We buy for a group of city parks departments, which need a driverless battery sweeper for paths and plazas.
The contract goes to tender for 200 machines a year.

1. Sweep a path at least 1.0 m wide among pedestrians. Pick up grit, leaves, and cans and bottles up to 80 mm across, without visible dust.
2. Hold 50 kg of litter, in at least 80 litres. One worker must empty it by hand, without a hoist.
3. Travel at up to 8 km/h, climb 10% ramps fully loaded, and stop from full speed within 2 m on level paving.
4. Run on 48 V and draw no more than 2,000 W. One charge must last 1.5 hours at that draw, and any water carried against dust 45 minutes.
5. Pass gates 1.35 m wide. Fit our vans: length up to 1.8 m, height up to 1.3 m, empty mass up to 320 kg.
6. Dock tail first at our existing stations. These have two charging contacts 550 mm above the ground, 50 mm either side of the centre line. The water coupling is 530 mm up and 150 mm to the machine's right.
7. Have hand-operated emergency stops to ISO 13850. With the power cut, a full machine must hold on a 10% ramp. Nothing may sweep while the litter container is out.
8. Work outdoors in rain and wet grit, from 0 to 40 °C.
9. Our depots must change worn sweeping parts and any filter with hand tools. Bearings and other wearing drive parts must be standard sizes that several suppliers stock.
10. Cost us no more than EUR 45,000 each. The builder is a sheet-metal and machine shop without moulding presses, and tooling for the whole machine may not exceed EUR 100,000.

**Design reasoning**

**What the ramp, the kerb and the litter ask**

I expect 341 kg empty. With 50 kg of litter and 25 kg of water, the load cases use 416 kg.

- Ramp: 10% takes 408 N. Rolling at 3% adds 122 N and brush drag about 80 N, so 610 N. On a 130 mm wheel radius that is 79 N m.
- Kerb: I assume a blow of 13 kN at the front axle, about three times the laden weight.

**Getting litter past the wheels and into the tail**

1. *Brushes, not suction.* Air at 25 m/s through a 310 x 100 mm mouth is 0.78 m³/s. At 2.5 kPa that takes 1.9 kW, nearly the whole supply. Two disc brushes therefore feed inward to a transverse roller, which throws the litter over itself into the rear. The fan only has to hold back dust, and needs 80 W.

2. *One steered and driven front wheel, two free rear wheels.* Two driven rear wheels would also steer. But each rear tyre runs only 10 mm from the frame, so their motors would take the bins' space.

3. *Side brushes.* They are 484 mm across and 716 mm apart, so the tips span 1,200 mm. They lean 4° forward, so that only the inward-moving arc sweeps. Each hangs on parallel links. A spring carries about 50 N of the unit's 90 N, and the rest presses the brush down. The lifting actuator's pin sits in a 40 mm slot. At work it stands mid slot, so the brush floats 20 mm either way.

4. *Roller.* It is 280 mm in diameter and turns at 600 rpm, driven 4:1 by a toothed belt from an 800 W motor. Its bristle rows stand 95 mm off the core, which leaves room for a can. The arms float in the same way. On its 120 mm lever the 750 N actuator can lift 460 N at the roller, 195 mm out, more than the whole unit of about 25 kg weighs. The polypropylene core has 4 mm of end play in all. At 0.09 mm per kelvin that allows a 45 K rise.

5. *A gate for bottles.* Rubber flaps close the tunnel to 4 or 5 mm above the ground. A fixed front flap would push bottles along, so an actuator swings it up and leaves 99 mm.

**Driving and steering through one fork**

6. *Motor above the wheel.* At axle height, the 274 mm motor would swing into the side brushes. Above the wheel it passes through the left fork leg, and a chain on the right drives the axle. The 25:1 gearbox and 23/16 sprockets give 35.9:1. The wheel gets 84 N m up to 4 km/h and 43 N m at 8 km/h. At the 150 N m peak the chain pulls 3.2 kN, and the gearbox bearings take 4 kN. Leg and guard shut the chain in against grit.

7. *Column.* It is S355, 55 mm over a 25 mm bore, in two tapered roller bearings. The kerb blow acts 264 mm below the critical radius. Over a section modulus of 15,600 mm³ that is about 220 MPa, against a yield of 325 in bar 80 mm thick. Two ribs carry the blow on into deck and tunnel roof.

8. *Steering torque.* I take the front wheel at its rated load of 200 kg, with friction 0.8 and a mean radius of 21 mm. Turning it on the spot takes 33 N m. The 200 W servo gives 58 N m through 100:1, over ±75°.

9. *Leads.* The traction cables run up the hollow column between two clamps, so steering only twists them.

**Stopping without power**

10. *A spring brake in each rear rim.* A brake on the motor alone would rely on the chain. Two of 60 N m give 923 N at the ground, against 408 N on the ramp.

11. *A hard-wired stop circuit.* Four stop buttons, the drawer bolt and a coded switch over each bin lie in two series loops, both led to the controller board. Buttons at the tail alone would lie 1.5 m from anyone in front, so there is one on each side of the nose too. Any of them cuts the drives and closes the brakes. At 8 km/h the motor turns at twice its base speed and can feed back about 94 V, so the drivers are proof to 120 V.

**Emptying by hand**

12. *Two bins.* One bin would hold 50 kg, too much for one worker. Two take 25 kg each, in a drawer that runs out 700 mm, past their 668 mm length.

13. *Seals that don't rub.* A stainless frame with ramps rides on each bin's top, so the foam above it is only pressed.

**Energy, water and sensing**

14. The 48 V, 80 Ah battery holds 3.84 kWh. It sits between the axles, on the tunnel roof.

15. Between its two level switches the tank gives 118 x 472 x 376 mm, or 21 litres. Two nozzles use 0.32 L/min.

16. The main lidar stands above the crown for a clear view all round. A dome lidar, five cameras and ten ultrasonic probes watch the near field.

17. Charging contacts and water coupling sit in a steel plate welded to the deck, so docking loads bypass the covers.

**Making 200 a year with little tooling**

- *Frame:* mostly S235 sheet and box tube, laser-cut or sawn, folded and MIG welded in a jig, then powder coated. The two nose ribs are S355. Aluminium would be lighter, but steel serves the price.
- *Covers:* 3 mm ABS, vacuum formed. One injection tool for the hood would take most of the tooling money. Forming gives no bosses, so brackets are bonded on beds of elastic adhesive.
- *Bins and tank:* rotationally moulded polyethylene, 4 mm thick, stiffened by beads.
- *Axles, hubs and housings:* turned. The column's seats are cut in one chucking, to keep gear and bearings on one axis.
- *Small shaped parts:* belt guard, chain shoe, hinge blocks and column liner are sintered in PA12, without tools.
- *Flaps and gaskets:* die cut.
- *Bought:* motors, actuators, brakes, wheels, brushes, slides, battery, filter, fan, sensors and drivers. Wheel bearings are 6205, the chain is 08B and the belt HTD 5M. The roller arms turn in flanged plain bearings of 25 x 28 x 21.5 mm, since turned bushes could be had only to our drawing.

**Assembly and service**

1. Weld and coat the chassis; fit rear wheels, brush links, roller arms and front flap.
2. Build the fork complete and raise it into the steering head; add gears and servo.
3. Fit the deck's fittings, upper frame, battery, tank, filter and electronics; lay the harness.
4. Slide in the drawer; hang bumper and skirts.
5. Push the roller brush in through the left door, then close up.
6. Fit hood, lidar, rear shell and disc brushes.

For the filter, two quarter-turn latches free the rear shell, which tips back 80°. Two more free the filter lid. The roller brush comes out through the left door, once the idler arm, a hatch, a spacer and the string guard are off.

**Check against the brief**

1. Width: to be tested. The tips span 1,200 mm, but 1.0 m on the ground needs the front bristles pressed in about 4 mm. Opening for 80 mm litter: met at the front flap, 99 mm; missed right of the front wheel, where the chain's case hangs 67 mm above the ground. Dust: to be tested. Pick-up: missed on the centre line, where litter is run over before the roller reaches it, and to be tested elsewhere. A deflector ahead of the front wheel must turn cans and bottles to its left, where the fork stands 84 mm off the ground; what carries it, and how it yields to a kerb, is to be worked out. The gate must widen to the right, so that what the right brush brings passes beside the chain's case. For an 80 mm can it must reach 184 mm from the centre line, and it reaches 155. The flap's corner already swings close past the right brush's bristles, so another way to open it is to be worked out. Both are to be tested with cans and bottles.
2. Volume: met, about 96 litres gross; how far the bins fill is to be tested. Emptying: missed, since a full bin weighs about 29 kg, a heavy lift for one person. Each bin must be parted into two short ones, one behind the other, joined by an opening and each with its own switch: 50 / 4 + 3 makes about 16 kg each, or 20 if one row takes two thirds, at the cost of a few litres. The parting falls under the filter's vent or its seal, so how it is sealed there is to be worked out, as are the short bins' bearers. How the litter spreads between the rows is to be tested.
3. Speed: met by gearing, since 6,000 rpm through 35.9:1 gives 8.2 km/h, where level paving takes 26 of 43 N m. Ramp: torque to be tested. It comes to 79 of 84 N m, up to 4 km/h, and rests on assumed rolling and brush drag. Grip is to be tested, since the one driven wheel loses load uphill. Stopping: 1.1 m plus reaction by calculation, to be tested.
4. Power: to be tested. Traction, roller, brushes and fan are rated at 1,860 W, before the losses in motors and drivers. Computer, sensors, wheel brakes, pump and cooling fan add about 130 W, so the controller reads the battery's current, and slows first the travel and then the roller before the draw passes 2,000 W. Charge: met, 1.9 hours from full to empty, but only just with a fifth kept in reserve. That is for a new, warm battery; what is left at 0 °C and with age is to be tested. Water: met, 65 minutes.
5. Size: met, 1,200 mm wide, 1,633 long with the handle and 1,154 high. The contact edge may add 167 mm to the length at most. Mass: missed, about 341 kg against 320. The steel frame is where to save. Taking 2 mm off the deck's 0.89 m² and the side walls' 0.60 m² saves about 23 kg. Thinner sheet elsewhere in it must take out what the other changes add; whether that is enough, and the frame's strength, down to the deck's M6 threads, which would keep four turns, are to be worked out.
6. Docking positions: met, with the contacts 550 mm up and 50 mm either side of the centre line, and the coupling 530 mm up and 150 mm to the right. The contacts lie about 105 mm inside the drawer's handle, so the stations' reach is to be checked.
7. Holding: met, 923 N against 408 N. Bin interlock: met, since lifting the drawer's bolt or taking out either bin opens the circuit. ISO 13850: to be assessed. Two buttons are at the tail and one is on each side of the nose, all in the hard-wired circuit. Contact with people: missed, since there is no contact edge. One round the bumper, reaching out past the side brushes' hard discs, which stand 75 mm outside it, must join the hard-wired circuit; its section and what carries it are to be worked out. Speed near people must be held to what the edge can absorb, still to be worked out.
8. Roller's heat growth: met, 3.6 mm from 0 to 40 °C against 4 mm of play. Rain, grit and electronics cooling: to be tested.
9. Hand-tool service: met for brushes, dust filter and the pump's twist-on strainer. How a depot reaches the tunnel's rubber flaps, and the cooling fan's filter under the hood, is to be worked out. Standard drive parts: met for rolling bearings, the roller arms' bushes, chain and belt; missed for the steering gears and the chain shoe, which are made to drawing; to be checked for the wheel brakes, whose discs have a special bore. Stock module 2 gears and a stock 08B chain guide must replace the made ones, with bores and bosses to suit. To be worked out are how a stock gear's hub seats on the column's upper bearing, where the stop pin goes, which sits in the made gear, and which guide is as thin as the shoe, 6.5 mm.
10. Price and tooling: not costed. Both must be worked out before release, against EUR 45,000 a machine and EUR 100,000 for tools. Formed covers, a welded steel frame and a single driven wheel serve them.

The model that follows has no deflector, wider gate, parted bins, thinner sheet, contact edge, stock gears or stock chain guide yet. All of them must be in before its release.

design.py (build123d, millimetres) builds the pieces and their assembly, and ends with product, the parts list, where each made piece names the folder of its shop programs. Part 1 of 6:

FILE: design.py
"""Driverless outdoor sweeper. It drives toward -y, its left is +x, and the origin lies on the ground under the steering axis."""

import contextlib
import functools
import math

from build123d import *


# ---------------------------------------------------------------- Sizes: skin
WALL, SEAM, BOND = 3, 3, 0.1  # formed ABS, the gap between covers, a glue line
WAIST_Z = 463
# Half plans, nose to tail. A row scales the plan: height at the nose, height at the tail, nose y, tail y, half width.
# Each list of rows is one smooth band, and bands meet in a crease.
UPPER_PLAN = [(0, -188), (115, -179), (230, -149), (327, -96), (388, -14), (416, 105), (429, 300), (433, 570), (433, 850), (428, 1070), (412, 1192), (372, 1262), (290, 1304), (150, 1328), (0, 1335)]
UPPER_ROWS = [[(445, 445, -158, 1305, 403), (492, 492, -188, 1335, 433)],
              [(492, 492, -188, 1335, 433), (610, 570, -174, 1327, 424), (725, 648, -143, 1316, 411), (828, 720, -97, 1303, 392), (912, 782, -38, 1290, 367),
               (975, 830, 30, 1274, 331), (1015, 864, 104, 1246, 278), (1034, 888, 180, 1196, 212), (1033, 910, 270, 1116, 140), (1026, 926, 355, 1036, 66)]]
LOWER_PLAN = [(0, -232), (115, -223), (235, -188), (335, -127), (393, -44), (423, 80), (440, 290), (444, 570), (443, 850), (438, 1090), (421, 1225), (380, 1296), (290, 1332), (150, 1350), (0, 1355)]
LOWER_ROWS = [[(100, 100, -234, 1225, 452), (295, 295, -234, 1375, 449)],
              [(295, 295, -234, 1375, 449), (304, 304, -240, 1378, 449)],
              [(304, 304, -240, 1378, 449), (420, 420, -228, 1362, 441)],
              [(420, 420, -228, 1362, 441), (438, 438, -222, 1355, 435), (453, 453, -210, 1342, 424), (468, 468, -190, 1322, 406)]]
BAND_TOP, HOOD_TAPER, ROOF_TAPER = (287, 342, 980), 3.6, 2.2  # the black band is narrowest at the top of the seam, and widens to nose and tail
DRAW, HOOD_TRIM, ROOF_TRIM = 40, 45, 58  # so steeply hood and roof leave their tools, and their sides are trimmed
SEAM_Y, SEAM_LEAN = 424, 9  # the slanted seam at the waist, and its lean forward
SEAM_STATIONS, SHOULDER_STATIONS, SHELL_STATIONS = (1000, 930, 840, 720, 560), (220, 50, -40, -115), (900, 1150, 1240, 1280)  # heights on the seam, lengths along the waist
BUMPER_END_Y, BUMPER_Z, SKIRT_Z = 290, 258, 116
ARCH_START_Y, ARCH_END_Y, ARCH_R = 75, 312, 260
SLOT_Z, SLOT_SIZE, NAME_PLATE = 403, (590, 20), (170, 30, 2.5)
DOOR_END_Y, DOOR_TOP_Z, DOOR_KNOB = 600, 291, (312, 212)
TAIL_HALF, HANDLE_X, HANDLE_Z = 314, 90, 350  # the tail panel on the drawer of the bins, and its handle
BULGE_Z, BULGE_X, BULGE_R, BULGE_SLOPES, BULGE_BLEND = 160, 462, 165, (24, 52), 25
ROOF_PANEL_AT, ROOF_FALL, ROOF_PANEL_SIZE, ROOF_PANEL_SLOPE = (0, 892, 953), 8.5, (390, 624, 70), 30
LIP_EDGE, LIP_SIZE, LIP_RISE, LIP_DRAFT, LIP_DROP, LIP_BLEND, LIP_ROOT = (0, 1264, 902), (568, 500, 52), 6, 6, 240, 22, 8  # the roof ends in a lip that rises to the tail
# Things set into the skin: a point inside, and the way from there to the outside.
BUMPER_PROBES = [((174, 0, 360), (0, -1, 0)), ((0, -87, 362), (1, 0, 0)), ((0, 257, 378), (1, 0, 0))]
SKIRT_PROBES = [((0, 836, 380), (1, 0, 0)), ((345, 900, 350), (0, 1, 0))]
FRONT_LAMP, REAR_LAMP = ((354, -66, SLOT_Z), (0.82, -0.57, 0)), ((388, 1260, SLOT_Z), (0.82, 0.57, 0))
FRONT_LAMP_LENGTH, REAR_LAMP_LENGTH, LAMP_HEIGHT, LAMP_PROUD = 208, 176, 22, 4
SLOT_SCREW = ((174, 0, SLOT_Z), (0, -1, 0))
FRONT_CAMERAS = [((0, 0, z), (0, -1, 0)) for z in (622, 670)]
SIDE_CAMERA, HANDLE_FOOT = ((0, 500, 540), (1, 0, 0)), ((HANDLE_X, 900, HANDLE_Z), (0, 1, 0))
LOW_SEAM_SCREW, SEAM_REST, HIGH_SEAM_SCREW = (((0, SEAM_Y + 20 - (z - WAIST_Z) * math.tan(math.radians(SEAM_LEAN)), z), (1, 0, 0)) for z in (520, 745, 790))
STOP_BUTTON = ((214, 1150, 864), (0, 1, 0))  # one at each end of the roof's lip, well above the dock
NOSE_STOP = ((0, 120, 680), (1, 0, 0))  # and one on each shoulder, for whoever stands in front
ISOLATOR_AT, ISOLATOR_WINDOW = (268, 620), 56  # beside the dock, behind a window of its own
SHELL_HINGE, SHELL_OPEN, STAY_X, STAY_FOOT, STAY_HEAD = (1295, 515), 80, 365, (735, 460), (1145, 665)  # the rear shell tips back on its tail
LATCH_D, LATCH_GRIP, CAM_T, CAM_R, SHOULDER_D, SHOULDER_L, CLIP_EYE = 12, 35, 3, 34, 8, 10, (14, -4.2)
DOCK_NOTCH, BACKING_W, BACKING_Z = (400, 672, 20), 30, 505  # width, top and corner of the tail's opening; the strips behind the glued seams
ANTENNAS = [((0, y, 600), (0, 0, 1)) for y in (475, 1135)]
PROBE_HOLE, FITTING_HOLE, BUTTON_HOLE, LED_HOLE = 22, 16.5, 22.5, 14
DOME_AT, DOME_HOLE = (0, -190, 520), 92
LIDAR_Y, LIDAR_D, PEDESTAL_Z, PEDESTAL_H, PEDESTAL_HOLE = 262, 103, 1006, 50, 101
LIDAR_PLATE_T, LIDAR_BASE_H, LIDAR_HEAD_H, RAIN_CAP_D, RAIN_CAP_T = 10, 28, 55, 180, 3
PEDESTAL_PCD, PEDESTAL_FLOOR, LIDAR_PLATE_PCD, LIDAR_PCD, DOME_PCD = 62, 10, 120, 70, 56
UPPER_PAD_Z, LOWER_PAD_Z = 522, 394  # where brackets are bonded in the covers
UPPER_STATIONS = {"Hood": [((205, 0, UPPER_PAD_Z), (0, -1, 0))], "shoulder": [((0, 175, UPPER_PAD_Z), (1, 0, 0))], "side shell": [((0, 650, UPPER_PAD_Z), (1, 0, 0))]}
LOWER_STATIONS = {"Bumper": [((328, 0, LOWER_PAD_Z), (0, -1, 0)), *(((0, y, LOWER_PAD_Z), (1, 0, 0)) for y in (135, 215))],
                  "skirt": [((0, y, LOWER_PAD_Z), (1, 0, 0)) for y in (350, 730, 1050, 1230)]}
HEM_PAD_Z, HEM_LUG_Z, HEM_REACH, HEM_LEAN, HEM_PADS = 148, 216, 72, 0.4, [(0, 13.5), (0, -13.5)]  # a stay before and behind each rear wheel holds the skirt's hem
HEM_STATIONS = [((0, y, HEM_PAD_Z), (1, 0, 0)) for y in (645, 1042)]
TAPE_T, SEAL_T, SQUEEZE = 2, 2, 0.4  # bonding pads and sealing washers, and how far they are pressed
BRACKET_T, BRACKET_W, BRACKET_LEAN, UPPER_REACH, LOWER_REACH, POST_FOOT, TAB_T = 3, 36, 4.5, 64, 52, (-10, -20), 2

# ---------------------------------------------------------------- Sizes: running gear and side brushes
WHEEL_D, WHEEL_W, WHEELBASE, TRACK, WHEEL_PCD = 260, 85, 900, 746, 90
AXLE_Z = WHEEL_D / 2
FORK_IN, FORK_T, FORK_W, FORK_TOP_W, CROWN_Z, CROWN_T = 52, 12, 104, 140, 368, 15
FORK_OUT = FORK_IN + FORK_T
BRUSH_X, BRUSH_Y, BRUSH_D, DISC_D, DISC_Z, DISC_T, DISC_PCD = 358, 30, 484, 264, 112, 22, 86
BRUSH_TILT, BRISTLE_H = 4, 96  # the brushes lean forward, so that only the arc that moves inward sweeps
CARRIER_Z, CARRIER_T, GEARMOTOR_PCD = 168, 6, 68

# ---------------------------------------------------------------- Sizes: all that the covers hide
DECK_Z, DECK_T, SIDE_X, SIDE_T = 429, 6, 305, 5
DECK_TOP, SIDE_OUT = DECK_Z + DECK_T, SIDE_X + SIDE_T
EDGE_BREAK = 0.3  # cut edges that a hand reaches are chamfered so much, or tumbled on small pieces; they are drawn square
TUBE, TUBE_WALL, CROSS_Y, NOSE_RAIL_X, NOSE_RAIL_L = 40, 4, 205, 80, 300
RIB_T, RIB_KEEL, RIB_SEAT, RIB_PLAY = 6, [(60, 395), (140, 380), (222, 380, 25)], (3, 140), 0.5  # a nose rib's lower edge, and from where to where it stands on the tunnel's slope
RIB_WINDOW, RIB_RELIEF = 36, 30  # for the roller motor's lead and for its grommet
DOUBLER_T, STUB_PCD, REAR_CROSS_AT = 10, 68, (WHEELBASE, 81)
BRAKE_D, BRAKE_L, BRAKE_PCD, BRAKE_FLATS, BRAKE_FLATS_L = 154, 40, 140, 60, 9  # a brake in each rear rim; its disc slides on a hexagon of the hub
DOWEL_D, DOWEL_SEAT = 6, 5.98  # the hole that keeps a dowel is reamed undersize
HOUSING_PCD, HOUSING_PILOT, SPACER_L, SHIM_T = 73, 60, 21, 1
DRIVE_Z, GEARBOX_PCD, CHAIN_X, CHAIN_PITCH, CHAIN_LINKS, SPROCKET_TEETH = 310.4, 70, -88, 12.7, 48, (23, 16)  # ISO 606 08B-1 chain
SPROCKET_HUB_D, SPROCKET_HUB, SPROCKET_KEY_L = 44, (-17, 12), 28  # the hubs reach so far inboard and outboard of the chain
CHAIN_GUARD_R, CHAIN_GUARD_GAP, CHAIN_GUARD_T, CHAIN_GUARD_DRAFT, CHAIN_GUARD_SCREWS = 60, 37.5, 2.6, 4, [(0, 190), (0, 264)]
SHOE_Z, SHOE_L, SHOE_H, SHOE_T, SHOE_FACE, SHOE_BACK, SHOE_STEPS = 227, 50, 34, 4, 45.5, 52, (0, 10, 20)
SHOE_SCREWS = [(0, SHOE_Z + step) for step in (13, -13)]
HEAD_TOP, HEAD_D, HEAD_PCD, STEER_BEARINGS_Z = DECK_TOP + 10, 110, 132, (395, 457)
MODULE, GEAR_TEETH, PINION_TEETH, GEAR_Z, GEAR_W, BACKLASH = 2, 72, 18, 494, 20, 0.12
PINION_X = -MODULE * (GEAR_TEETH + PINION_TEETH) / 2
STEER_RANGE, STOP_PIN_R, STOP_PIN_D, SERVO_PCD = 75, 52, 12, 52
PILLAR_L, PILLAR_SPIGOT, BRIDGE_T, BRIDGE_PILLARS = 80, 12, 6, [(x, y) for x in (-128, 104) for y in (50, -50)]
COLUMN_BORE, COLUMN_SPIGOT, COLUMN_FILLET, GEAR_SEAT, COLUMN_THREAD, COLUMN_TIP, ENCODER_EARS = 25, 70, 4, 40, 35, 30, [(0, 46), (0, -46)]
# The traction leads: diameter, and x in the column. One clamp holds them on the fork and one over the column, so that they only twist, 75 degrees in 420.
COLUMN_LEADS, LINER_BORE = {"traction": (9, -4), "brake": (7, 5)}, 22
LEAD_CLAMP_Y, LEAD_CLAMP_Z, LEAD_CLAMP_RISE, LEAD_CLAMP_SCREWS, GALLOWS_SCREWS = 56, 800, 12, [(16, 0), (-16, 0)], [(11, 82), (-11, 82)]
LINK_X, LINK_L, LINK_T, LINK_DROP, LINK_PIVOTS_Z = 265, 200, 4, 10, (240, 320)
LINK_IN = TUBE / 2 + 1.5  # a bush flange of 1, and room for the brake and the coat
CARRIER_Y, LINK_SAG = CROSS_Y - LINK_L * math.cos(math.radians(LINK_DROP)), LINK_L * math.sin(math.radians(LINK_DROP))
JACK_PIN_Z, BRUSH_DROP, BRUSH_FLOAT = 620, 55, 40  # a jack lets its brush down so far for dips and wear; its pin rises in a slot while the brush rides on the ground
SPRING_X, SPRING_D, SPRING_WIRE = 304, 22, 2.8
ROLLER_AT, ROLLER_D, ROLLER_HALF, ROLLER_SQUARE, STRING_GUARD_X = (440, 141), 280, 290, 30, 298
ROLLER_END_PLAY = 2  # at each end of the brush's plastic core, which grows in the heat
ARM_PIVOT, ARM_X, ARM_T, ROLLER_LIFT, ROLLER_DROP = (245, 225), 326, 8, 14, 12  # the arms swing 50 up, and 39 down for dips and wear
ARM_OUT, ARM_HUB_L, ARM_PIN_X, IDLER_SCREWS = ARM_X + ARM_T, 26, 347, [(302, 250), (338, 279)]
ROLLER_MOTOR_AT, MOTOR_PCD, LEVER_PIN, ROLLER_JACK_PIN, ROLLER_FLOAT = (309, 360.5), 90, (245, 345), (545, 345), 22
WALL_FOOT_Z, WALL_OPENING_R, HATCH_R, HATCH_T, HATCH_SCREW_R, HATCH_SCREW_ANGLES = 62, 146, 154, 4, 158, (22, 62, 118)
BELT_X, BELT_PITCH, PULLEY_TEETH = -360, 5, (80, 20)  # HTD 5M
GUARD_PILLARS, GUARD_GAP, GUARD_R = [(388, 228), (348, 295)], 50, (72, 40)
TUNNEL_T, TUNNEL = 3, [(281, 70), (281, 238), (419, 345), (612, 345), (612, DECK_Z)]
RAMP = [(593, 70), (593, 120), (609, 168), (609, 192)]
FLAP_T, FLAP_SCREW_Z, SIDE_FLAP_Z, CROSS_FLAP_SCREWS, SIDE_FLAP_SCREWS = 4, 82, 72, (-255, -85, 85, 255), (-125, -55, 55, 125)
GATEWAY, GATE_W, CORNER_FLAP_X, CORNER_FLAP_SCREWS = (310, 100), 320, 233, (-45, 45)  # the tunnel's way in for bottles, cans and leaves, and the flap that shuts it
FLAP_POST_Y, FLAP_GAP, FLAP_STROKE = TUNNEL[0][0] - TUNNEL_T - TUBE / 2, 2, 75  # shut, the flap stands off the wall, so that its jack reaches the end switch
FLAP_PIVOT, FLAP_POST_X, FLAP_POST_FOOT, FLAP_LEVER, FLAP_JACK_PIN = (FLAP_POST_Y - FLAP_GAP, 124), 90, 12, 53, (200, 365)
FLAP_FACE = TUNNEL[0][0] - TUNNEL_T - FLAP_GAP - FLAP_T
FLAP_PIN, FLAP_TOP = tuple(v - FLAP_LEVER / math.sqrt(2) for v in FLAP_PIVOT), GATEWAY[1] + 6 - FLAP_SCREW_Z
BATTERY_Y, BATTERY_SIZE, BATTERY_CLAMP_X = 501, (540, 206, 290), 150
BATTERY_Z = TUNNEL[2][1] + TUNNEL_T
BATTERY_HOOK, BATTERY_PAD, BATTERY_PAD_PRESSED = 30, (40, 20, 10), 7  # a pad under each clamp's hook takes up the stray of battery, frame and clamp
BATTERY_CLAMP_H = BATTERY_Z + BATTERY_SIZE[2] + BATTERY_PAD_PRESSED - DECK_TOP
STRAP_T, STRAP_W, STRAP_FOOT = 2, 22, 19
BIN_X, BIN_W, BIN_WALL, BIN_Y, BIN_Z = 140, 270, 4, (628, 1296), (106, 416)  # two bins of 48 litres; a full one is still too heavy a lift for one person
BIN_MOUTH, BIN_VENT, BIN_GRIPS_Y, BIN_STEP, BIN_BEAD, BIN_BEADS_Y = (230, 192), (230, 300), (700, 1170), 20, 6, (820, 1020)
BIN_MOUTH_Z, GRIP_SCREWS, BACKING_T = RAMP[-1][1] + BIN_MOUTH[1] / 2, [(x, y) for x in (62, -62) for y in (16, -16)], 4
SLIDE_SIZE, SLIDE_AT, SLIDE_WALL_SCREWS, SLIDE_DRAWER_SCREWS = (700, 76, 19), (615, 350), (50, 200, 420, 620), (90, 280, 470, 660)  # a 76 x 19 telescopic slide
SLIDE_GAP, SLEEVE_D, SLEEVE_L = 2, 8, 10  # the left slide is shimmed to the drawer; the right one floats on sleeves, 2 out and 3 in
SLIDE_SLEEVES = [along + 20 for along in SLIDE_WALL_SCREWS]
DRAWER_HALF, DRAWER_T, BEARER, BIN_BEARERS_Y, TAIL_BEAM_AT = SIDE_X - SLIDE_SIZE[2] - SLIDE_GAP, 3, 20, (740, 1090), (1318, 395)
DRAWER_BEAMS = [*((y, BIN_Z[0] + BEARER / 2) for y in BIN_BEARERS_Y), TAIL_BEAM_AT]
BIN_LOCK_AT, BOLT_D, BOLT_TIP_Z, BOLT_LIFT, CATCH_T = (0, 1300), 8, 416, 10, 4
BIN_SWITCHES, MAGNET_H = [(s * BIN_X + GRIP_SCREWS[0][0], BIN_GRIPS_Y[0]) for s in (1, -1)], 16  # each sees its bin in the drawer, and the drawer home
DOCK_Y, DOCK_HALF, DOCK_TOP, DOCK_T = 1270, 196, 688, 3
DOCK_RIM = [(20, DECK_Z), (20, 476), (41, 508), (41, 545), (18, DOCK_TOP)]  # so far its flanges stand out, at these heights
# In the dock plate, as (x, z): the charging contacts, and the others.
CHARGE_CONTACTS, WATER_INLET, REAR_CAMERA, LOCK_LEAD = [(50, 550), (-50, 550)], (-150, 530), (-10, 640), (0, 453)
FILTER_Y, FILTER_VENT, FILTER_SIZE, FILTER_BOX = 920, (420, 300), (480, 360, 70), (560, 400, 150)
SHAKER_POSTS = [(x, y) for x in (255, -255) for y in (60, -60)]
FILTER_PEGS = [(s * (FILTER_SIZE[0] / 2 + 7.5), 0) for s in (1, -1)] + [(x, s * (FILTER_SIZE[1] / 2 + 7.5)) for x in (200, -200) for s in (1, -1)]
LID_HINGE_X, LID_HINGES_Y, HINGE_RISE, LID_OPEN, LID_LATCHES = 296, (130, -130), 7, 90, [(-302, 110), (-302, -110)]
HINGE_POST_SCREWS, HINGE_LID_SCREWS = ([(x, 25), (x, -25)] for x in (22, -32))
LID_POSTS, LID_NUTS = ([(LID_HINGE_X + u, y + v) for y in LID_HINGES_Y for u, v in screws] for screws in (HINGE_POST_SCREWS, HINGE_LID_SCREWS))
SHAKER_FEET, SHAKER_LEAD, SHAKER_T, FAN_PCD, LID_T = [(0, 36), (0, -36)], (180, 0), 6, 256, 3
DUCT_SIZE, DUCT_WALL, DUCT_GASKET_T, DUCT_MITRE, SOCKET_L = (80, 60), 2, 9, 30, 36
FAN_OUTLET_X, FAN_OUTLET, FAN_OUTLET_Z, FAN_REACH = 72, [side - 2 * DUCT_WALL for side in DUCT_SIZE], 39, 150
FOAM_T, GASKET_T, BIN_SEAL_T, MOUTH_SEAL_T, SEAL_FRAME_T = 6, 4, 16, 22, 1.5  # gaskets as cut and as pressed; the bins' seals as cut
FILTER_FOAM_T, FILTER_GASKET_T, MOUNT_H = 12, 8, 20  # the filter floats on a thick gasket, its frame on rubber mounts
POST, POST_X, POSTS_Y, POST_TOPS, FOOT_T, FOOT_SCREW = 25, 285, (LIDAR_Y, 665), (860, 675), 6, 32
TANK_Y, TANK_SIZE, TANK_WALL, BEARERS_Y = 510, (480, 384, 185), 4, (355, POSTS_Y[1])  # 25 litres to the level switch; the battery lifts out between the bearers
CRADLE_X, BEAD_D, BEAD_DEEP = 170, 50, 8
TANK_Z = POST_TOPS[1] + STRAP_T
# In the tank's sides: side, y from its middle, height, hole.
TANK_PORTS = {"filler": (1, 128, 156, 16), "overflow": (1, 92, 154, 25), "level": (1, -110, 146, 16), "empty": (1, -110, 28, 16)}
FLOOR_PORTS, GUTTER_Y = {"outlet": (-100, 118), "drain": (100, 118)}, 70  # the floor's beads end short of these, so that all of it drains
TANK_CAP_AT, TANK_CAP_D, DRAIN_COCK_AT, STRAINER_AT = (0, 70), 100, (352, 693), (0, 49)
PUMP_AT, PUMP_FEET, NOZZLE_AT, VALVE_AT, VALVE_FEET = (-350, 546), [(0, 72), (0, -72)], (235, -115), (-40, 1195), [(0, 26), (0, -26)]
BOX_Z, BOX_SIZE, BOX_T = 675, (610, 330, 90), 2
BOX_SCREWS = [(x, y) for x in (POST_X, -POST_X) for y in (130, -130)]
LID_SCREWS_Y, LID_SCREW_Z = (120, -120), 76
COOLER_AT, COOLER_PITCH, COOLER_HOLE = (-170, 75), 105, 114  # a 120 mm fan blows filtered air into the lid
COWL_AT, COWL_SIZE, COWL_T = (168, -90), (120, 100, 46), 2  # it leaves by the far corner, down through the deck
HORN_AT = (130, -130)
FUSE_AT = (232, 260)  # on the deck, next to the battery's plus
FUSE_EARS = [(FUSE_AT[0], FUSE_AT[1] + step) for step in (47, -47)]
# Units in the electronics box: size, and where each copy sits.
UNITS = {"Computer": ((180, 110, 60), [(-170, 75)]), "Motor driver": ((76, 110, 45), [(x, -70) for x in (-220, -125, -30, 65)]),
         "Converter": ((60, 100, 35), [(160, 75), (232, 75)]), "Contactor": ((52, 70, 60), [(160, -70)]), "Fuse block": ((30, 80, 32), [(232, -70)])}
BOARD_AT, BOARD_SIZE, BOARD_LIFT = (25, 90), (170, 130, 1.6), 10
BOARD_HOLES = [(x, y) for x in (-80, 22, 80) for y in (60, -60)]
BOARD_PLUGS = {"right jack": (-63, -48), "right sensors": (-42, -48), "encoder": (-21, -48), "CAN": (0, -48), "left sensors": (21, -48), "left jack": (42, -48), "roller jack": (63, -48),
               "stop": (-66, 28), "pump": (-44, 28), "horn": (-22, 28), "fan": (0, 28), "shaker": (22, 28), "valve": (44, 28), "level": (66, 28),
               "cooling": (-72, 12), "computer": (-72, -4), "drivers": (-72, -20), "supply": (73, 4), "contactor": (73, -16), "guard": (-44, 56), "wheel brakes": (0, 56), "flap jack": (44, 56)}
# Cable ways: (x, height over the back) in the bottom and the top of the box, and (x, y) in the deck.
GROMMET_HOLE, BATTERY_PLUG_Z, BATTERY_PLUGS = 18, 560, {"plus": 232, "minus": 118, "CAN": 28, "charge plus": -200, "charge minus": -240}
LOW_GROMMETS = {"roller": (-220, 26), "steering": (-125, 26), "traction": (-30, 26), "brake": (-4, 26), "right brush": (50, 26), "left brush": (82, 26), "minus": (118, 26), "plus": (232, 26),
                "dome": (-172, 56), "right jack": (-52, 60), "right sensors": (-26, 60), "encoder": (0, 60), "CAN": (26, 60), "left sensors": (52, 60), "left jack": (78, 60), "roller jack": (104, 60)}
HIGH_GROMMETS = {"rear camera": (-245, 26), "shell": (-185, 26), "lidar": (-125, 26), "low camera": (-140, 54), "high camera": (-110, 54),
                 **{name: (BOARD_AT[0] + BOARD_PLUGS[name][0], 60 if k % 2 else 40) for k, name in enumerate(("stop", "pump", "horn", "fan", "shaker", "valve", "level"))},
                 **{name: (BOARD_AT[0] + BOARD_PLUGS[name][0], 26) for name in ("guard", "wheel brakes", "flap jack")}}
DECK_GROMMETS = {"left brush": (330, 112), "right brush": (-330, 112), "roller": (-90, 320), "roller jack": (328, 360), "left sensors": (328, 218), "right sensors": (-328, 218),
                 "left brake": (348, 790), "right brake": (-348, 790), "flap jack": (69, 296)}
DRAIN_AT, DRAIN_HOLE = (340, TANK_Y + TANK_PORTS["overflow"][1]), 30

S235, S355, C45, ALU, ALU_SHEET = "mild steel S235", "structural steel S355", "steel C45", "aluminium 6061-T6", "aluminium 5052-H32"
SILVER, GLOSS_BLACK, BLACK, GREY, ZINC = "#bcc3ca paint", "#08090c paint", "#1d1e21 paint", "#6f7377 paint", "zinc steel"
UP, DOWN, LEFT, RIGHT, FRONT, REAR = (0, 0, 1), (0, 0, -1), (1, 0, 0), (-1, 0, 0), (0, -1, 0), (0, 1, 0)
SIDES = {"left": 1, "right": -1}
CUT, STANDING = Mode.SUBTRACT, (Align.CENTER, Align.CENTER, Align.MIN)

# ---------------------------------------------------------------- The parts list
PIECES, MAKERS = {}, {}


def listed(name, entry):
    def keep(maker):
        PIECES[name], MAKERS[name] = entry, functools.cache(maker)
        return MAKERS[name]
    return keep


def made(name, material, finish, **more):
    return listed(name, {"folder": name.lower().replace(" ", "_"), "material": material, "finish": finish, **more})


def bought(name, sold_as, grams, finish, **more):
    return listed(name, {"bought": sold_as, "grams": grams, "finish": finish, **more})


def threads(d, spots, z0, z1, male=False, pitch=None):
    pitch = pitch or {3: 0.5, 4: 0.7, 5: 0.8, 6: 1, 8: 1.25, 10: 1.5}[d]
    return [{"male": male, "d": d, "pitch": pitch, "from": [x, y, z0], "to": [x, y, z1]} for x, y in spots]


# ---------------------------------------------------------------- Features
CENTRE = [(0, 0)]


def sin(degrees):
    return math.sin(math.radians(degrees))


def cos(degrees):
    return math.cos(math.radians(degrees))


def bolt_circle(d, count, start=45, at=(0, 0)):
    return [(at[0] + d / 2 * cos(start + 360 * k / count), at[1] + d / 2 * sin(start + 360 * k / count)) for k in range(count)]


def swung(point, about, degrees):
    u, v = point[0] - about[0], point[1] - about[1]
    return about[0] + u * cos(degrees) - v * sin(degrees), about[1] + u * sin(degrees) + v * cos(degrees)


def outline(points):
    """A sketch through corners (x, y) or (x, y, radius)."""
    if sum(a[0] * b[1] - a[1] * b[0] for a, b in zip(points, points[1:] + points[:1])) < 0:
        points = points[::-1]
    with BuildSketch(mode=Mode.PRIVATE) as sketch:
        Polygon(*(p[:2] for p in points), align=None)
        for x, y, radius in (p for p in points if len(p) == 3):
            fillet(sketch.vertices().sort_by_distance((x, y, 0))[0], radius)
    return sketch.sketch


def lobe(a, ra, b, rb):
    """A sketch of two circles and the tangents between them."""
    heading, spread = math.degrees(math.atan2(b[1] - a[1], b[0] - a[0])), math.degrees(math.acos((ra - rb) / math.dist(a, b)))
    a1, a2, a3, b1, b2, b3 = (swung((c[0] + r, c[1]), c, heading + turn) for c, r, turns in ((a, ra, (spread, 180, -spread)), (b, rb, (-spread, 0, spread))) for turn in turns)
    with BuildSketch(mode=Mode.PRIVATE) as sketch:
        with BuildLine():
            ThreePointArc(a1, a2, a3)
            Line(a3, b1)
            ThreePointArc(b1, b2, b3)
            Line(b3, a1)
        make_face()
    return sketch.sketch


def bent(points, t):
    """The section of a folded sheet that lies left of the line through the points; inside radius t."""
    ways = [(Vector(b) - Vector(a)).normalized() for a, b in zip(points, points[1:])]
    near, far = [], []
    for point, a, b in zip(points, ways[:1] + ways, ways + ways[-1:]):
        other = Vector(point) + Vector(-a.Y - b.Y, a.X + b.X) * (t / (1 + a.dot(b)))
        radii = [(), ()] if a == b else [(2 * t,), (t,)] if a.cross(b).Z > 0 else [(t,), (2 * t,)]
        near.append((*point, *radii[0]))
        far.append((other.X, other.Y, *radii[1]))
    return outline(near + far[::-1])


def contour(profile):
    """The corners (r, z) of a turned profile that is given as (diameter, z) or (diameter, z, chamfer)."""
    corners, points = [Vector(p[0] / 2, p[1]) for p in profile], []
    for k, (corner, given) in enumerate(zip(corners, profile)):
        ends = (corners[k - 1], corners[(k + 1) % len(corners)])
        points += [corner + (end - corner).normalized() * given[2] for end in ends] if len(given) == 3 else [corner]
    return [(p.X, p.Y) for p in points]


def turn(profile, grooves=()):
    """Revolves a profile about z; a groove is (root diameter, from z, to z)."""
    revolve(Plane.XZ * outline(contour(profile)), Axis.Z)
    for d, z0, z1 in grooves:
        revolve(Plane.XZ * outline([(d / 2, z0), (d, z0), (d, z1), (d / 2, z1)]), Axis.Z, mode=CUT)


def holes(d, spots):
    with Locations(*spots):
        Circle(d / 2, mode=CUT)


def rounds(d, z0, z1, spots=CENTRE, mode=Mode.ADD):
    """Cylinders along z."""
    with Locations(*((x, y, z0) for x, y in spots)):
        Cylinder(d / 2, z1 - z0, align=STANDING, mode=mode)


def rod(d, start, way, length, mode=Mode.ADD):
    with Locations(Plane(origin=start, z_dir=way)):
        Cylinder(d / 2, length, align=STANDING, mode=mode)


def slab(wide, long, z0, z1, corner=0, at=(0, 0), mode=Mode.ADD):
    corners = [(at[0] + u * wide / 2, at[1] + v * long / 2, corner)[:3 if corner else 2] for u, v in ((1, 1), (-1, 1), (-1, -1), (1, -1))]
    extrude(Plane.XY.offset(z0) * outline(corners), z1 - z0, mode=mode)


def across(sketch, x0, x1, mode=Mode.ADD):
    """Extrudes a side view (y, z) from x0 to x1."""
    extrude(Plane.YZ.offset(x0) * sketch, x1 - x0, dir=LEFT, mode=mode)


def hexagon(flats, z0, z1, mode=Mode.ADD):
    extrude(Plane.XY.offset(z0) * outline(bolt_circle(flats / cos(30), 6, 0)), z1 - z0, mode=mode)


KEYS = {14: (5, 2.3), 15: (5, 2.3), 16: (5, 2.3), 20: (6, 2.8), 25: (8, 3.3), 40: (12, 3.3)}  # DIN 6885: width, depth in the hub
KEY_SEATS = {8: (7, 4), 12: (8, 5)}  # by width: the key's height, depth in the shaft


def keyway(d, z0, z1):
    """The keyway of a hub, toward +x."""
    wide, deep = KEYS[d]
    slab(d / 2 + deep, wide, z0, z1, at=((d / 2 + deep) / 2, 0), mode=CUT)


def key_slot(d, z, length, wide=8, mode=CUT):
    """The seat of a key in a shaft, toward +x."""
    (high, deep), r = KEY_SEATS[wide], wide / 2
    extrude(Plane.YZ.offset(d / 2 - deep) * lobe((0, z - length / 2 + r), r, (0, z + length / 2 - r), r), high, dir=LEFT, mode=mode)


def motor_shaft(d, shoulder, end):
    """The output of a bought drive along +z: journal, shoulder, keyed seat and tapped end."""
    rounds(d + 5, -20, shoulder)
    turn([(0, shoulder), (d, shoulder), (d, end, 0.5), (0, end)])
    slab(4, KEYS[d][0], shoulder + 1, end - 1, at=(d / 2 + KEYS[d][1] - 2.3, 0))
    rounds(6, end - 18, end, mode=CUT)


def box_tube(wide, high, wall, length):
    slab(wide, high, 0, length, 1.5 * wall)
    slab(wide - 2 * wall, high - 2 * wall, 0, length, 0.5 * wall, mode=CUT)


# ---------------------------------------------------------------- Skin
def ring(plan, row):
    """The points of one row, from the tail round by the left side."""
    z_nose, z_tail, nose, tail, half = row
    wide, points = max(x for x, _ in plan), []
    for x, y in plan[::-1] + [(-x, y) for x, y in plan[1:-1]]:
        along = (y - plan[0][1]) / (plan[-1][1] - plan[0][1])
        points.append(Vector(x * half / wide, nose + along * (tail - nose), z_nose + along * (z_tail - z_nose)))
    return points


def band(plan, rings):
    """The smooth face through rings of points, with its first and last outline."""
    flat = ring(plan, (0, 0, plan[0][1], plan[-1][1], max(x for x, _ in plan)))
    steps = [(b - a).length for a, b in zip(flat, flat[1:] + flat[:1])]
    knots = [sum(steps[:k]) / sum(steps) for k in range(len(steps) + 1)]
    wires = [Wire([Edge.make_spline(points + points[:1], [(points[1] - points[-1]) / (2 * knots[1])] * 2, parameters=knots, scale=False)]) for points in rings]
    return Shell.make_loft(wires).faces()[0], wires[0], wires[-1]


@functools.cache
def skin(which, depth=0):
    """The upper or the lower body as one solid, so far under its outer face."""
    plan, bands = {"upper": (UPPER_PLAN, UPPER_ROWS), "lower": (LOWER_PLAN, LOWER_ROWS)}[which]
    rings = {row: ring(plan, row) for rows in bands for row in rows}
    if depth:
        outer = [band(plan, [rings[row] for row in rows])[0] for rows in bands]
        for row, points in rings.items():
            up, moved = Vector(0, row[0] - row[1], row[3] - row[2]).normalized(), []
            for point in points:
                normals = [face.normal_at(point) for face, rows in zip(outer, bands) if row in rows]
                a, b = (n if n.dot(point - Vector(0, 570, WAIST_Z)) > 0 else -n for n in (normals[0], normals[-1]))
                out = (a + b) / (1 + a.dot(b))
                if row == UPPER_ROWS[-1][-1]:
                    out = up
                elif row in (bands[0][0], bands[-1][-1]):
                    out = (a - up * a.dot(up)) / (1 - a.dot(up) ** 2)
                moved.append(point - out * depth)
            rings[row] = moved
    lofts = [band(plan, [rings[row] for row in rows]) for rows in bands]
    return Solid(Shell([Face(lofts[0][1]), *(face for face, _, _ in lofts), Face(lofts[-1][2])])).fix()


def roof_lip(depth):
    (wide, long, corner), (_, y, z) = LIP_SIZE, LIP_EDGE
    with BuildPart() as part:
        with BuildSketch(Plane(origin=(0, y - long / 2, z + 1))):
            RectangleRounded(wide - 2 * depth, long - 2 * depth, corner - depth)
        extrude(amount=depth - LIP_DROP, taper=-LIP_DRAFT)
        top = Plane(origin=LIP_EDGE, z_dir=(0, -sin(LIP_RISE), cos(LIP_RISE))).offset(-depth)
        split(bisect_by=top, keep=Keep.BOTTOM)
        fillet(part.faces().filter_by(top)[0].edges(), LIP_BLEND - depth)
    return part.part


@functools.cache
def roof_body(depth=0):
    """The upper body with the raised panel of the roof, and the lip behind it."""
    (wide, long, corner), drop, steep = ROOF_PANEL_SIZE, 42, 78
    top = Plane(origin=ROOF_PANEL_AT, z_dir=(0, sin(ROOF_FALL), cos(ROOF_FALL)), x_dir=LEFT)
    with BuildPart() as part:
        knee = drop + depth * cos((steep + ROOF_PANEL_SLOPE) / 2) / cos((steep - ROOF_PANEL_SLOPE) / 2)
        for down in (depth, knee, 2.5 * drop):
            grow = (min(down, knee) * cos(ROOF_PANEL_SLOPE) - depth) / sin(ROOF_PANEL_SLOPE) + max(down - knee, 0) * cos(steep) / sin(steep)
            with BuildSketch(top.offset(-down)):
                RectangleRounded(wide + 2 * grow, long + 2 * grow, corner + grow)
        loft(ruled=True)
        for down, radius in ((depth, 45), (knee, 20)):
            fillet([edge for edge in part.edges() if abs(top.to_local_coords(edge @ 0.5).Z + down) < 0.01], radius - depth)
        add(skin("upper", depth))
        add(roof_lip(depth))
        fillet(part.edges(Select.NEW), LIP_ROOT + depth)
    return part.part


@functools.cache
def skirt_body(depth=0):
    """The left flank of the lower body, with the bulge over the rear wheel: a flat face, and a flare that steepens where the flank falls away."""
    (gentle, steep), knee, deep = BULGE_SLOPES, 19, 60
    crown = BULGE_R - depth * sin(gentle / 2) / cos(gentle / 2)
    knee += depth * cos((gentle + steep) / 2) / cos((steep - gentle) / 2) - depth
    waist = crown + knee * cos(gentle) / sin(gentle)
    with BuildPart() as part:
        add(skin("lower", depth))
        split(bisect_by=Plane.YZ.offset(TAIL_HALF - 15 - depth))
        section = outline([(0, 0), (0, crown, BULGE_BLEND - depth), (-knee, waist, BULGE_BLEND - depth), (-deep, waist + (deep - knee) * cos(steep) / sin(steep)), (-deep, 0)])
        revolve(Plane(origin=(BULGE_X - depth, WHEELBASE, BULGE_Z), x_dir=LEFT, z_dir=REAR) * section, Axis((0, WHEELBASE, BULGE_Z), LEFT))
        split(bisect_by=Plane.XY.offset(SKIRT_Z - 10 - depth))
    return part.part


HOOD_PULL, ROOF_PULL, HOOD_UP, ROOF_UP, SEAM_UP = (Vector(0, cos(a), sin(a)) for a in (180 - DRAW, DRAW, 180 - HOOD_TRIM, ROOF_TRIM, 90 + SEAM_LEAN))
SEAM_PLANE = Plane(origin=(0, SEAM_Y, WAIST_Z), z_dir=(0, cos(SEAM_LEAN), sin(SEAM_LEAN)))
BEHIND_SEAM, BEFORE_SEAM = SEAM_PLANE.offset(SEAM / 2), (-SEAM_PLANE).offset(SEAM / 2)


def past(way, at):
    """The plane at that coordinate which faces along an axis."""
    return Plane(origin=tuple(abs(w) * at for w in way), z_dir=way)


ABOVE_WAIST, BELOW_WAIST, ABOVE_HEM = past(UP, WAIST_Z + SEAM / 2), past(DOWN, WAIST_Z - SEAM / 2), past(UP, SKIRT_Z)


def band_edge(pull, side=1):
    """The plane between hood or roof and a silver side. It faces outward."""
    downhill, taper = Vector(0, math.copysign(pull.Z, pull.Y), -abs(pull.Y)), HOOD_TAPER if pull.Y < 0 else ROOF_TAPER
    return Plane(origin=(side * BAND_TOP[0], *BAND_TOP[1:]), z_dir=Vector(side * cos(taper), 0, 0) - downhill * sin(taper))


def upper(depth=0):
    return skin("upper", depth)


def lower(depth=0):
    return skin("lower", depth)


@functools.cache
def shell(body, outer=0, inner=WALL):
    return body(outer) - body(inner)


def cover(wall, *planes):
    """Starts a cover: the part of a wall that lies before all the planes."""
    add(wall)
    for plane in planes:
        split(bisect_by=plane, keep=Keep.TOP)


@functools.cache
def spot(body, ray, side=1):
    """The plane that touches the skin where a ray leaves it. It faces outward, with its x level."""
    point, normal = max(body().find_intersection_points(Axis(*ray)), key=lambda hit: hit[0].dot(Vector(ray[1])))
    point, normal = (Vector(side * v.X, v.Y, v.Z) for v in (point, normal))
    return Plane(origin=point, z_dir=normal, x_dir=Vector(UP).cross(normal))


def pierce(d, body, rays, sides=(1,)):
    with Locations(*(spot(body, ray, side) for ray in rays for side in sides)):
        Cylinder(d / 2, 5 * WALL, mode=CUT)


def station(body, ray, side):
    """Where a cover's bracket stands: upright, its y outward, on the inner face."""
    plane = spot(body, ray, side).offset(-WALL - TAPE_T + SQUEEZE)
    return Plane(origin=(plane.origin.X, plane.origin.Y, ray[0][2]), x_dir=-plane.x_dir, z_dir=UP).location


def mirrored(maker):
    with BuildPart() as part:
        add(maker())
        mirror(about=Plane.YZ, mode=Mode.REPLACE)
    return part.part


# ---------------------------------------------------------------- Covers
@made("Hood", "ABS", GLOSS_BLACK)
def make_hood():
    with BuildPart() as part:
        cover(shell(upper), BEFORE_SEAM, ABOVE_WAIST, -band_edge(HOOD_UP), -band_edge(HOOD_UP, -1))
        rod(DOME_HOLE, Vector(DOME_AT) - Vector(0, 10, 0), REAR, 60, CUT)
        rod(PEDESTAL_HOLE, spot(upper, ((0, LIDAR_Y, WAIST_Z), UP)).origin - SEAM_UP * 25, SEAM_UP, 50, CUT)
        pierce(FITTING_HOLE, upper, FRONT_CAMERAS)
    return part.part


def silver_side(pull, seam, stations):
    """It is trimmed lying on its rim."""
    rim = band_edge(pull).offset(BOND)
    corners = [(seam.origin.Y - (z - seam.origin.Z) * sin(SEAM_LEAN) / cos(SEAM_LEAN), z) for z in (*SEAM_STATIONS, ABOVE_WAIST.origin.Z)] + [(y, ABOVE_WAIST.origin.Z) for y in stations]
    cover(shell(upper), rim)
    points = [*(spot(upper, ((0, y, z), LEFT)).origin for y, z in corners), Vector(0, seam.origin.Y + math.copysign(1200, pull.Y), 1400)]
    extrude(rim * outline([tuple(rim.to_local_coords(point))[:2] for point in points]), 200, both=True, mode=Mode.INTERSECT)


@made("Left shoulder", "ABS", SILVER)
def make_left_shoulder():
    with BuildPart() as part:
        silver_side(HOOD_UP, BEFORE_SEAM, SHOULDER_STATIONS)
        pierce(BUTTON_HOLE, upper, [NOSE_STOP])
    return part.part


@made("Right shoulder", "ABS", SILVER)
def make_right_shoulder():
    return mirrored(make_left_shoulder)


@made("Roof", "ABS", GLOSS_BLACK)
def make_roof():
    with BuildPart() as part:
        cover(shell(roof_body), BEHIND_SEAM, ABOVE_WAIST, -band_edge(ROOF_UP), -band_edge(ROOF_UP, -1))
        pierce(FITTING_HOLE, roof_body, ANTENNAS)
        pierce(BUTTON_HOLE, roof_body, [STOP_BUTTON], (1, -1))  # IEC 60947-5-1, 22 mm
        rod(ISOLATOR_WINDOW, (ISOLATOR_AT[0], DOCK_Y, ISOLATOR_AT[1]), REAR, 50, CUT)
        wide, top, corner = DOCK_NOTCH
        extrude(Plane.XZ.offset(-DOCK_Y) * outline([(-wide / 2, DECK_Z), (wide / 2, DECK_Z), (wide / 2, top, corner), (-wide / 2, top, corner)]), 100, dir=REAR, mode=CUT)
    return part.part


@made("Left side shell", "ABS", SILVER)
def make_left_side_shell():
    with BuildPart() as part:
        silver_side(ROOF_UP, BEHIND_SEAM, SHELL_STATIONS)
        pierce(FITTING_HOLE, upper, [SIDE_CAMERA])
        pierce(LATCH_D + 0.5, upper, [LOW_SEAM_SCREW])
        pierce(5.5, upper, [HIGH_SEAM_SCREW])
    return part.part


@made("Right side shell", "ABS", SILVER)
def make_right_side_shell():
    return mirrored(make_left_side_shell)


def backing_chord(pull, side=1):
    """The plane through both ends of the strip behind a glued seam. It faces the strip."""
    edge, ends = band_edge(pull, side), ((-70, BACKING_Z), (305, 975)) if pull.Y < 0 else ((420, 975), (1290, BACKING_Z))
    a, b = (Vector(edge.origin.X, *end) for end in ends)
    return Plane(origin=a, x_dir=edge.z_dir, z_dir=edge.z_dir.cross(b - a) * side)


def backing(pull):
    """It laps the black band and a silver side, holds their edges flush and takes the joint's load in shear."""
    with BuildPart() as part:
        cover(shell(upper, WALL + BOND, 2 * WALL + BOND), band_edge(pull).offset(-BACKING_W / 2), (-band_edge(pull)).offset(-BACKING_W / 2), backing_chord(pull))
    return part.part


@made("Left hood backing", "ABS", "black plastic")
def make_left_hood_backing():
    return backing(HOOD_UP)


@made("Right hood backing", "ABS", "black plastic")
def make_right_hood_backing():
    return mirrored(make_left_hood_backing)


@made("Left roof backing", "ABS", "black plastic")
def make_left_roof_backing():
    return backing(ROOF_UP)


@made("Right roof backing", "ABS", "black plastic")
def make_right_roof_backing():
    return mirrored(make_left_roof_backing)


@made("Bumper", "ABS", SILVER)
def make_bumper():
    with BuildPart() as part:
        cover(shell(lower), past(FRONT, BUMPER_END_Y - SEAM / 2), BELOW_WAIST, ABOVE_HEM)
        across(outline([(-300, 0), (ARCH_END_Y, 0), (ARCH_END_Y, SKIRT_Z), (ARCH_START_Y, BUMPER_Z, ARCH_R), (-300, BUMPER_Z)]), -500, 500, CUT)
        with BuildSketch(Plane.XZ), Locations((0, SLOT_Z)):
            SlotOverall(*SLOT_SIZE)
        extrude(amount=300, mode=CUT)
        pierce(PROBE_HOLE, lower, BUMPER_PROBES, (1, -1))
        pierce(LED_HOLE, lower, [FRONT_LAMP], (1, -1))
    return part.part


@made("Slot window", "ABS", GLOSS_BLACK)
def make_slot_window():
    with BuildPart() as part:
        half, high = SLOT_SIZE[0] / 2 + 10, SLOT_SIZE[1] / 2 + 6
        cover(shell(lower, WALL + BOND, 2 * WALL + BOND), past(FRONT, 0), past(UP, SLOT_Z - high), past(DOWN, SLOT_Z + high), past(LEFT, -half), past(RIGHT, half))
        pierce(5.5, lower, [SLOT_SCREW], (1, -1))
    return part.part


@made("Name plate", "PA12", SILVER)
def make_name_plate():
    """It bridges the bumper's slot."""
    wide, high, proud = NAME_PLATE
    with BuildPart() as part:
        with BuildSketch(Plane.XZ), Locations((0, SLOT_Z)):
            RectangleRounded(wide, high, 3)
        extrude(amount=300)
        add(lower(-proud), mode=Mode.INTERSECT)
        add(lower(-BOND), mode=CUT)
    return part.part


@made("Left skirt", "ABS", SILVER)
def make_left_skirt():
    with BuildPart() as part:
        cover(shell(skirt_body), past(REAR, BUMPER_END_Y + SEAM / 2), BELOW_WAIST, ABOVE_HEM, past(LEFT, TAIL_HALF + SEAM / 2))
        across(outline([(0, 0), (DOOR_END_Y, 0), (DOOR_END_Y, DOOR_TOP_Z, 9), (0, DOOR_TOP_Z)]), 0, 500, CUT)
        pierce(PROBE_HOLE, lower, SKIRT_PROBES)
        pierce(LED_HOLE, lower, [REAR_LAMP])
    return part.part


@made("Right skirt", "ABS", SILVER)
def make_right_skirt():
    return mirrored(make_left_skirt)


@made("Left door", "ABS", SILVER)
def make_left_door():
    with BuildPart() as part:
        cover(shell(lower), past(LEFT, TAIL_HALF), past(REAR, BUMPER_END_Y + SEAM / 2), past(FRONT, DOOR_END_Y - SEAM), past(DOWN, DOOR_TOP_Z - SEAM), ABOVE_HEM)
        pierce(6.6, lower, [((0, *DOOR_KNOB), LEFT)])
    return part.part


@made("Right door", "ABS", SILVER)
def make_right_door():
    return mirrored(make_left_door)


@made("Tail panel", "ABS", SILVER)
def make_tail_panel():
    with BuildPart() as part:
        add(shell(lower))
        pierce(7, lower, [HANDLE_FOOT], (1, -1))
        for plane in (past(REAR, WHEELBASE), BELOW_WAIST, ABOVE_HEM, past(RIGHT, TAIL_HALF - SEAM / 2), past(LEFT, SEAM / 2 - TAIL_HALF)):
            split(bisect_by=plane, keep=Keep.TOP)
    return part.part


def handle_seat(out):
    """The plane through both feet of the handle, so far outside the tail panel."""
    foot = spot(lower, HANDLE_FOOT)
    return Plane(origin=(0, foot.origin.Y, HANDLE_Z), x_dir=RIGHT, z_dir=(0, foot.z_dir.Y, foot.z_dir.Z)).offset(out).location


HANDLE_FEET, BEHIND_TAIL = [(HANDLE_X, 0), (-HANDLE_X, 0)], SQUEEZE - WALL - TAPE_T - LID_T

@made("Tail bracket", S235, BLACK)
def make_tail_bracket():
    """It carries handle and tail panel on the drawer's rear beam."""
    seat, back = handle_seat(BEHIND_TAIL), TAIL_BEAM_AT[0] + BEARER / 2
    top, low = (tuple((seat * Pos(0, v)).position)[1:] for v in (20, -16))
    with BuildPart() as part:
        across(bent([(back, TAIL_BEAM_AT[1] + BEARER / 2), (back, top[1]), top, low], LID_T), -HANDLE_X - 14, HANDLE_X + 14)
        with Locations(seat):
            rounds(6.6, 0, LID_T, HANDLE_FEET, CUT)
    return part.part


def lens(ray, length):
    with BuildPart() as part:
        with BuildSketch(Plane(origin=ray[0], z_dir=ray[1], x_dir=Vector(UP).cross(Vector(ray[1]))).offset(-30)):
            SlotOverall(length, LAMP_HEIGHT)
        extrude(amount=100)
        add(lower(-LAMP_PROUD), mode=Mode.INTERSECT)
        add(lower(-BOND), mode=CUT)
    return part.part


@made("Left front lens", "resin", "#ff8f3a plastic")
def make_left_front_lens():
    return lens(FRONT_LAMP, FRONT_LAMP_LENGTH)


@made("Right front lens", "resin", "#ff8f3a plastic")
def make_right_front_lens():
    return mirrored(make_left_front_lens)


@made("Left rear lens", "resin", "#ff8f3a plastic")
def make_left_rear_lens():
    return lens(REAR_LAMP, REAR_LAMP_LENGTH)


@made("Right rear lens", "resin", "#ff8f3a plastic")
def make_right_rear_lens():
    return mirrored(make_left_rear_lens)


def pad_end(rise, lean=BRACKET_LEAN):
    return -rise * sin(lean), rise * cos(lean)


@made("Shell bracket", S355, ZINC)
def make_shell_bracket():
    """In the hood its foot takes a nut; in the rear shell it stands over a pin of the deck."""
    foot = DECK_TOP - UPPER_PAD_Z
    with BuildPart() as part:
        across(bent([(-UPPER_REACH - 14, foot), (-44, foot), pad_end(-18), pad_end(16)], BRACKET_T), -BRACKET_W / 2, BRACKET_W / 2)
        rounds(8.7, foot, foot + BRACKET_T, [(0, -UPPER_REACH)], CUT)
    return part.part


ON_PAD = Rot(BRACKET_LEAN - 90, 0, 0)


def shell_latch(side):
    """Its cam points down."""
    return spot(upper, LOW_SEAM_SCREW, side).offset(2 * BOND).location * Rot(0, 0, -90)


def cam_hook(side):
    return (shell_latch(side) * Pos(CAM_R, 0, -LATCH_GRIP - CAM_T / 2)).position


@made("Shell post", S355, ZINC)
def make_shell_post():
    """It stays on the deck; the hook of the rear shell's latch goes through its window."""
    hook, half = cam_hook(1).Z - DECK_TOP, LINK_T / 2
    with BuildPart() as part:
        across(bent([(POST_FOOT[1] - 9, 0), (half, 0), (half, hook + 13)], LINK_T), 2 * POST_FOOT[0] - 11, 11)
        slab(9, LINK_T, hook - 8, hook + 4.3, mode=CUT)
        rounds(6, 0, LINK_T, [POST_FOOT], CUT)
    return part.part


def glued_block(ray, size, boss, x0, x1):
    """A pad that follows the inside of the rear shell, with a boss along x for a threaded insert."""
    with BuildPart() as part:
        across(boss, x0, x1)
        add(upper(WALL + BOND + 1), mode=Mode.INTERSECT)
        with BuildPart():
            add(shell(upper, WALL + BOND, 2 * WALL + BOND))
            with BuildSketch(spot(upper, ray)):
                RectangleRounded(*size, 8)
            extrude(amount=30, both=True, mode=Mode.INTERSECT)
    return part.part


HINGE_X = DOCK_HALF - DOCK_T - 1 + SHOULDER_L


@made("Left hinge block", "PA12", "black plastic")
def make_left_hinge_block():
    y, z = SHELL_HINGE
    with BuildPart() as part:
        add(glued_block(((HINGE_X + 32, WHEELBASE, z + 22), REAR), (62, 76), outline([(y - 11, z - 11, 10), (y + 40, z - 11), (y + 40, z + 52), (y + 14, z + 52), (y - 11, z + 8, 10)]), HINGE_X, HINGE_X + 18))
        rod(7, (HINGE_X, y, z), LEFT, 14, CUT)
    return part.part


@made("Right hinge block", "PA12", "black plastic")
def make_right_hinge_block():
    return mirrored(make_left_hinge_block)


@made("Left stay block", "PA12", "black plastic")
def make_left_stay_block():
    (y, z), face = STAY_HEAD, STAY_X + SHOULDER_L / 2
    with BuildPart() as part:
        add(glued_block(((0, y, z), LEFT), (80, 80), lobe((y - 10, z), 12, (y + 10, z), 12), face, face + 50))
        rod(7, (face, y, z), LEFT, 14, CUT)
    return part.part


@made("Right stay block", "PA12", "black plastic")
def make_right_stay_block():
    return mirrored(make_left_stay_block)


STAY_FOOT_T, STAY_FOOT_SCREWS = 6, [(11, -18), (-11, -18)]  # its thread reaches well past the shoulder screw's undercut


def stay_foot(side):
    return Pos(side * (STAY_X + SHOULDER_L / 2), STAY_FOOT[0], DECK_TOP) * Rot(0, 0, -90 * side)


@made("Stay foot", S235, ZINC)
def make_stay_foot():
    high = STAY_FOOT[1] - DECK_TOP
    with BuildPart() as part:
        across(bent([(-28, 0), (STAY_FOOT_T, 0), (STAY_FOOT_T, high + 11)], STAY_FOOT_T), -20, 20)
        rounds(6, 0, STAY_FOOT_T, STAY_FOOT_SCREWS, CUT)
        rod(6, (0, 0, high), REAR, STAY_FOOT_T, CUT)
    return part.part


@made("Seam tab", ALU_SHEET, "aluminium")
def make_seam_tab():
    """Bonded into a shoulder, it reaches across the seam; the rear shell comes down on it, flush with the hood."""
    with BuildPart() as part:
        slab(84, 30, -TAB_T, 0, 5, at=(-29, 0))
    return part.part


@made("Skirt bracket", S355, ZINC)
def make_skirt_bracket():
    top = DECK_Z - LOWER_PAD_Z
    with BuildPart() as part:
        across(bent([pad_end(-16), pad_end(16), (-20, top), (-LOWER_REACH - 14, top)], BRACKET_T), -BRACKET_W / 2, BRACKET_W / 2)
        rounds(8.7, top - BRACKET_T, top, [(0, -LOWER_REACH)], CUT)
    return part.part


@made("Hem stay", S355, ZINC)
def make_hem_stay():
    """It is bonded into a skirt with two pads; its foot lies on a lug of the side wall."""
    top = HEM_LUG_Z + BRACKET_T - HEM_PAD_Z
    with BuildPart() as part:
        across(bent([pad_end(-28, HEM_LEAN), pad_end(30, HEM_LEAN), (-40, top), (-HEM_REACH - 14, top)], BRACKET_T), -BRACKET_W / 2, BRACKET_W / 2)
        rounds(8.7, top - BRACKET_T, top, [(0, -HEM_REACH)], CUT)
    return part.part


@made("Hem lug", S235, BLACK)
def make_hem_lug():
    """Its slot takes up the stray of frame and skirt."""
    with BuildPart() as part:
        with BuildSketch():
            add(outline([(0, -22), (94, -14, 6), (94, 14, 6), (0, 22)]))
            add(lobe((58, 0), 3.3, (82, 0), 3.3), mode=CUT)
        extrude(amount=LINK_T)
    return part.part


@made("Door tab", ALU_SHEET, "aluminium")
def make_door_tab():
    """Bonded across a door's seam: in front it takes the knob's screw, at the rear it hooks behind the skirt."""
    with BuildPart() as part:
        slab(70, 50, -TAB_T, 0, 5, at=(-20, 0))
        rounds(8.7, -TAB_T, 0, mode=CUT)
    return part.part


DOME_RING = [(20, -45), (DOME_HOLE - 0.2, -45, 1), (DOME_HOLE - 0.2, -1), (100, -1), (100, 5, 2), (85, 5, 1), (85, -41), (20, -41)]
PEDESTAL = [(20, 0), (96, 0, 1), (96, 38), (114, 38), (114, 44), (134, 44, 1), (134, PEDESTAL_H, 0.5), (86, PEDESTAL_H, 0.5), (86, PEDESTAL_FLOOR), (20, PEDESTAL_FLOOR)]
PEDESTAL_SCREWS, PEDESTAL_DOWELS = bolt_circle(PEDESTAL_PCD, 4), bolt_circle(PEDESTAL_PCD, 2, 0)


@made("Dome ring", ALU, "aluminium")
def make_dome_ring():
    with BuildPart() as part:
        turn(DOME_RING)
        rounds(4.5, -45, -41, bolt_circle(DOME_PCD, 4), CUT)
    return part.part


@made("Pedestal", ALU, BLACK)
def make_pedestal():
    """Screwed from below, it comes off with the hood and with the lidar on it, and goes back on two dowels"""
    with BuildPart() as part:
        turn(PEDESTAL)
        rounds(5, 0, PEDESTAL_FLOOR, PEDESTAL_SCREWS, CUT)
        rounds(DOWEL_D, 0, PEDESTAL_FLOOR, PEDESTAL_DOWELS, CUT)
        rounds(4, 44, PEDESTAL_H, bolt_circle(LIDAR_PLATE_PCD, 4), CUT)
    return part.part


@made("Lidar plate", ALU, BLACK)
def make_lidar_plate():
    with BuildPart() as part:
        with BuildSketch():
            Circle(67)
            holes(4.5, bolt_circle(LIDAR_PLATE_PCD, 4) + bolt_circle(LIDAR_PCD, 3, 90))
            holes(20, CENTRE)
        extrude(amount=LIDAR_PLATE_T)
    return part.part


@made("Rain cap", ALU_SHEET, BLACK)
def make_rain_cap():
    with BuildPart() as part:
        rounds(RAIN_CAP_D, 0, RAIN_CAP_T)
        rounds(4.5, 0, RAIN_CAP_T, bolt_circle(LIDAR_PCD, 3, 90), CUT)
    return part.part


# ---------------------------------------------------------------- Chassis
def feet(body, rays, reach):
    """Where the brackets of these stations meet the deck, on both sides."""
    return [tuple((station(body, ray, side) * Pos(0, -reach)).position)[:2] for ray in rays for side in (1, -1)]


def bracket_screws():
    return feet(upper, UPPER_STATIONS["Hood"] + UPPER_STATIONS["shoulder"], UPPER_REACH) + feet(lower, LOWER_STATIONS["Bumper"] + LOWER_STATIONS["skirt"], LOWER_REACH)


def shell_pins():
    return feet(upper, UPPER_STATIONS["side shell"], UPPER_REACH)


def shell_posts():
    return [Pos(cam_hook(side).X, cam_hook(side).Y, DECK_TOP) * Rot(0, 0, 90 - 90 * side) for side in (1, -1)]


def shell_feet():
    """Where the rear shell's posts and the feet of its stays are screwed to the deck from below."""
    places = [place * Pos(*POST_FOOT) for place in shell_posts()] + [stay_foot(s) * Pos(*point) for s in (1, -1) for point in STAY_FOOT_SCREWS]
    return [tuple(place.position)[:2] for place in places]


def deck_taps():
    """The deck's M6 holes."""
    return FOOT_SCREWS + CLAMP_SCREWS + BRIDGE_PILLARS
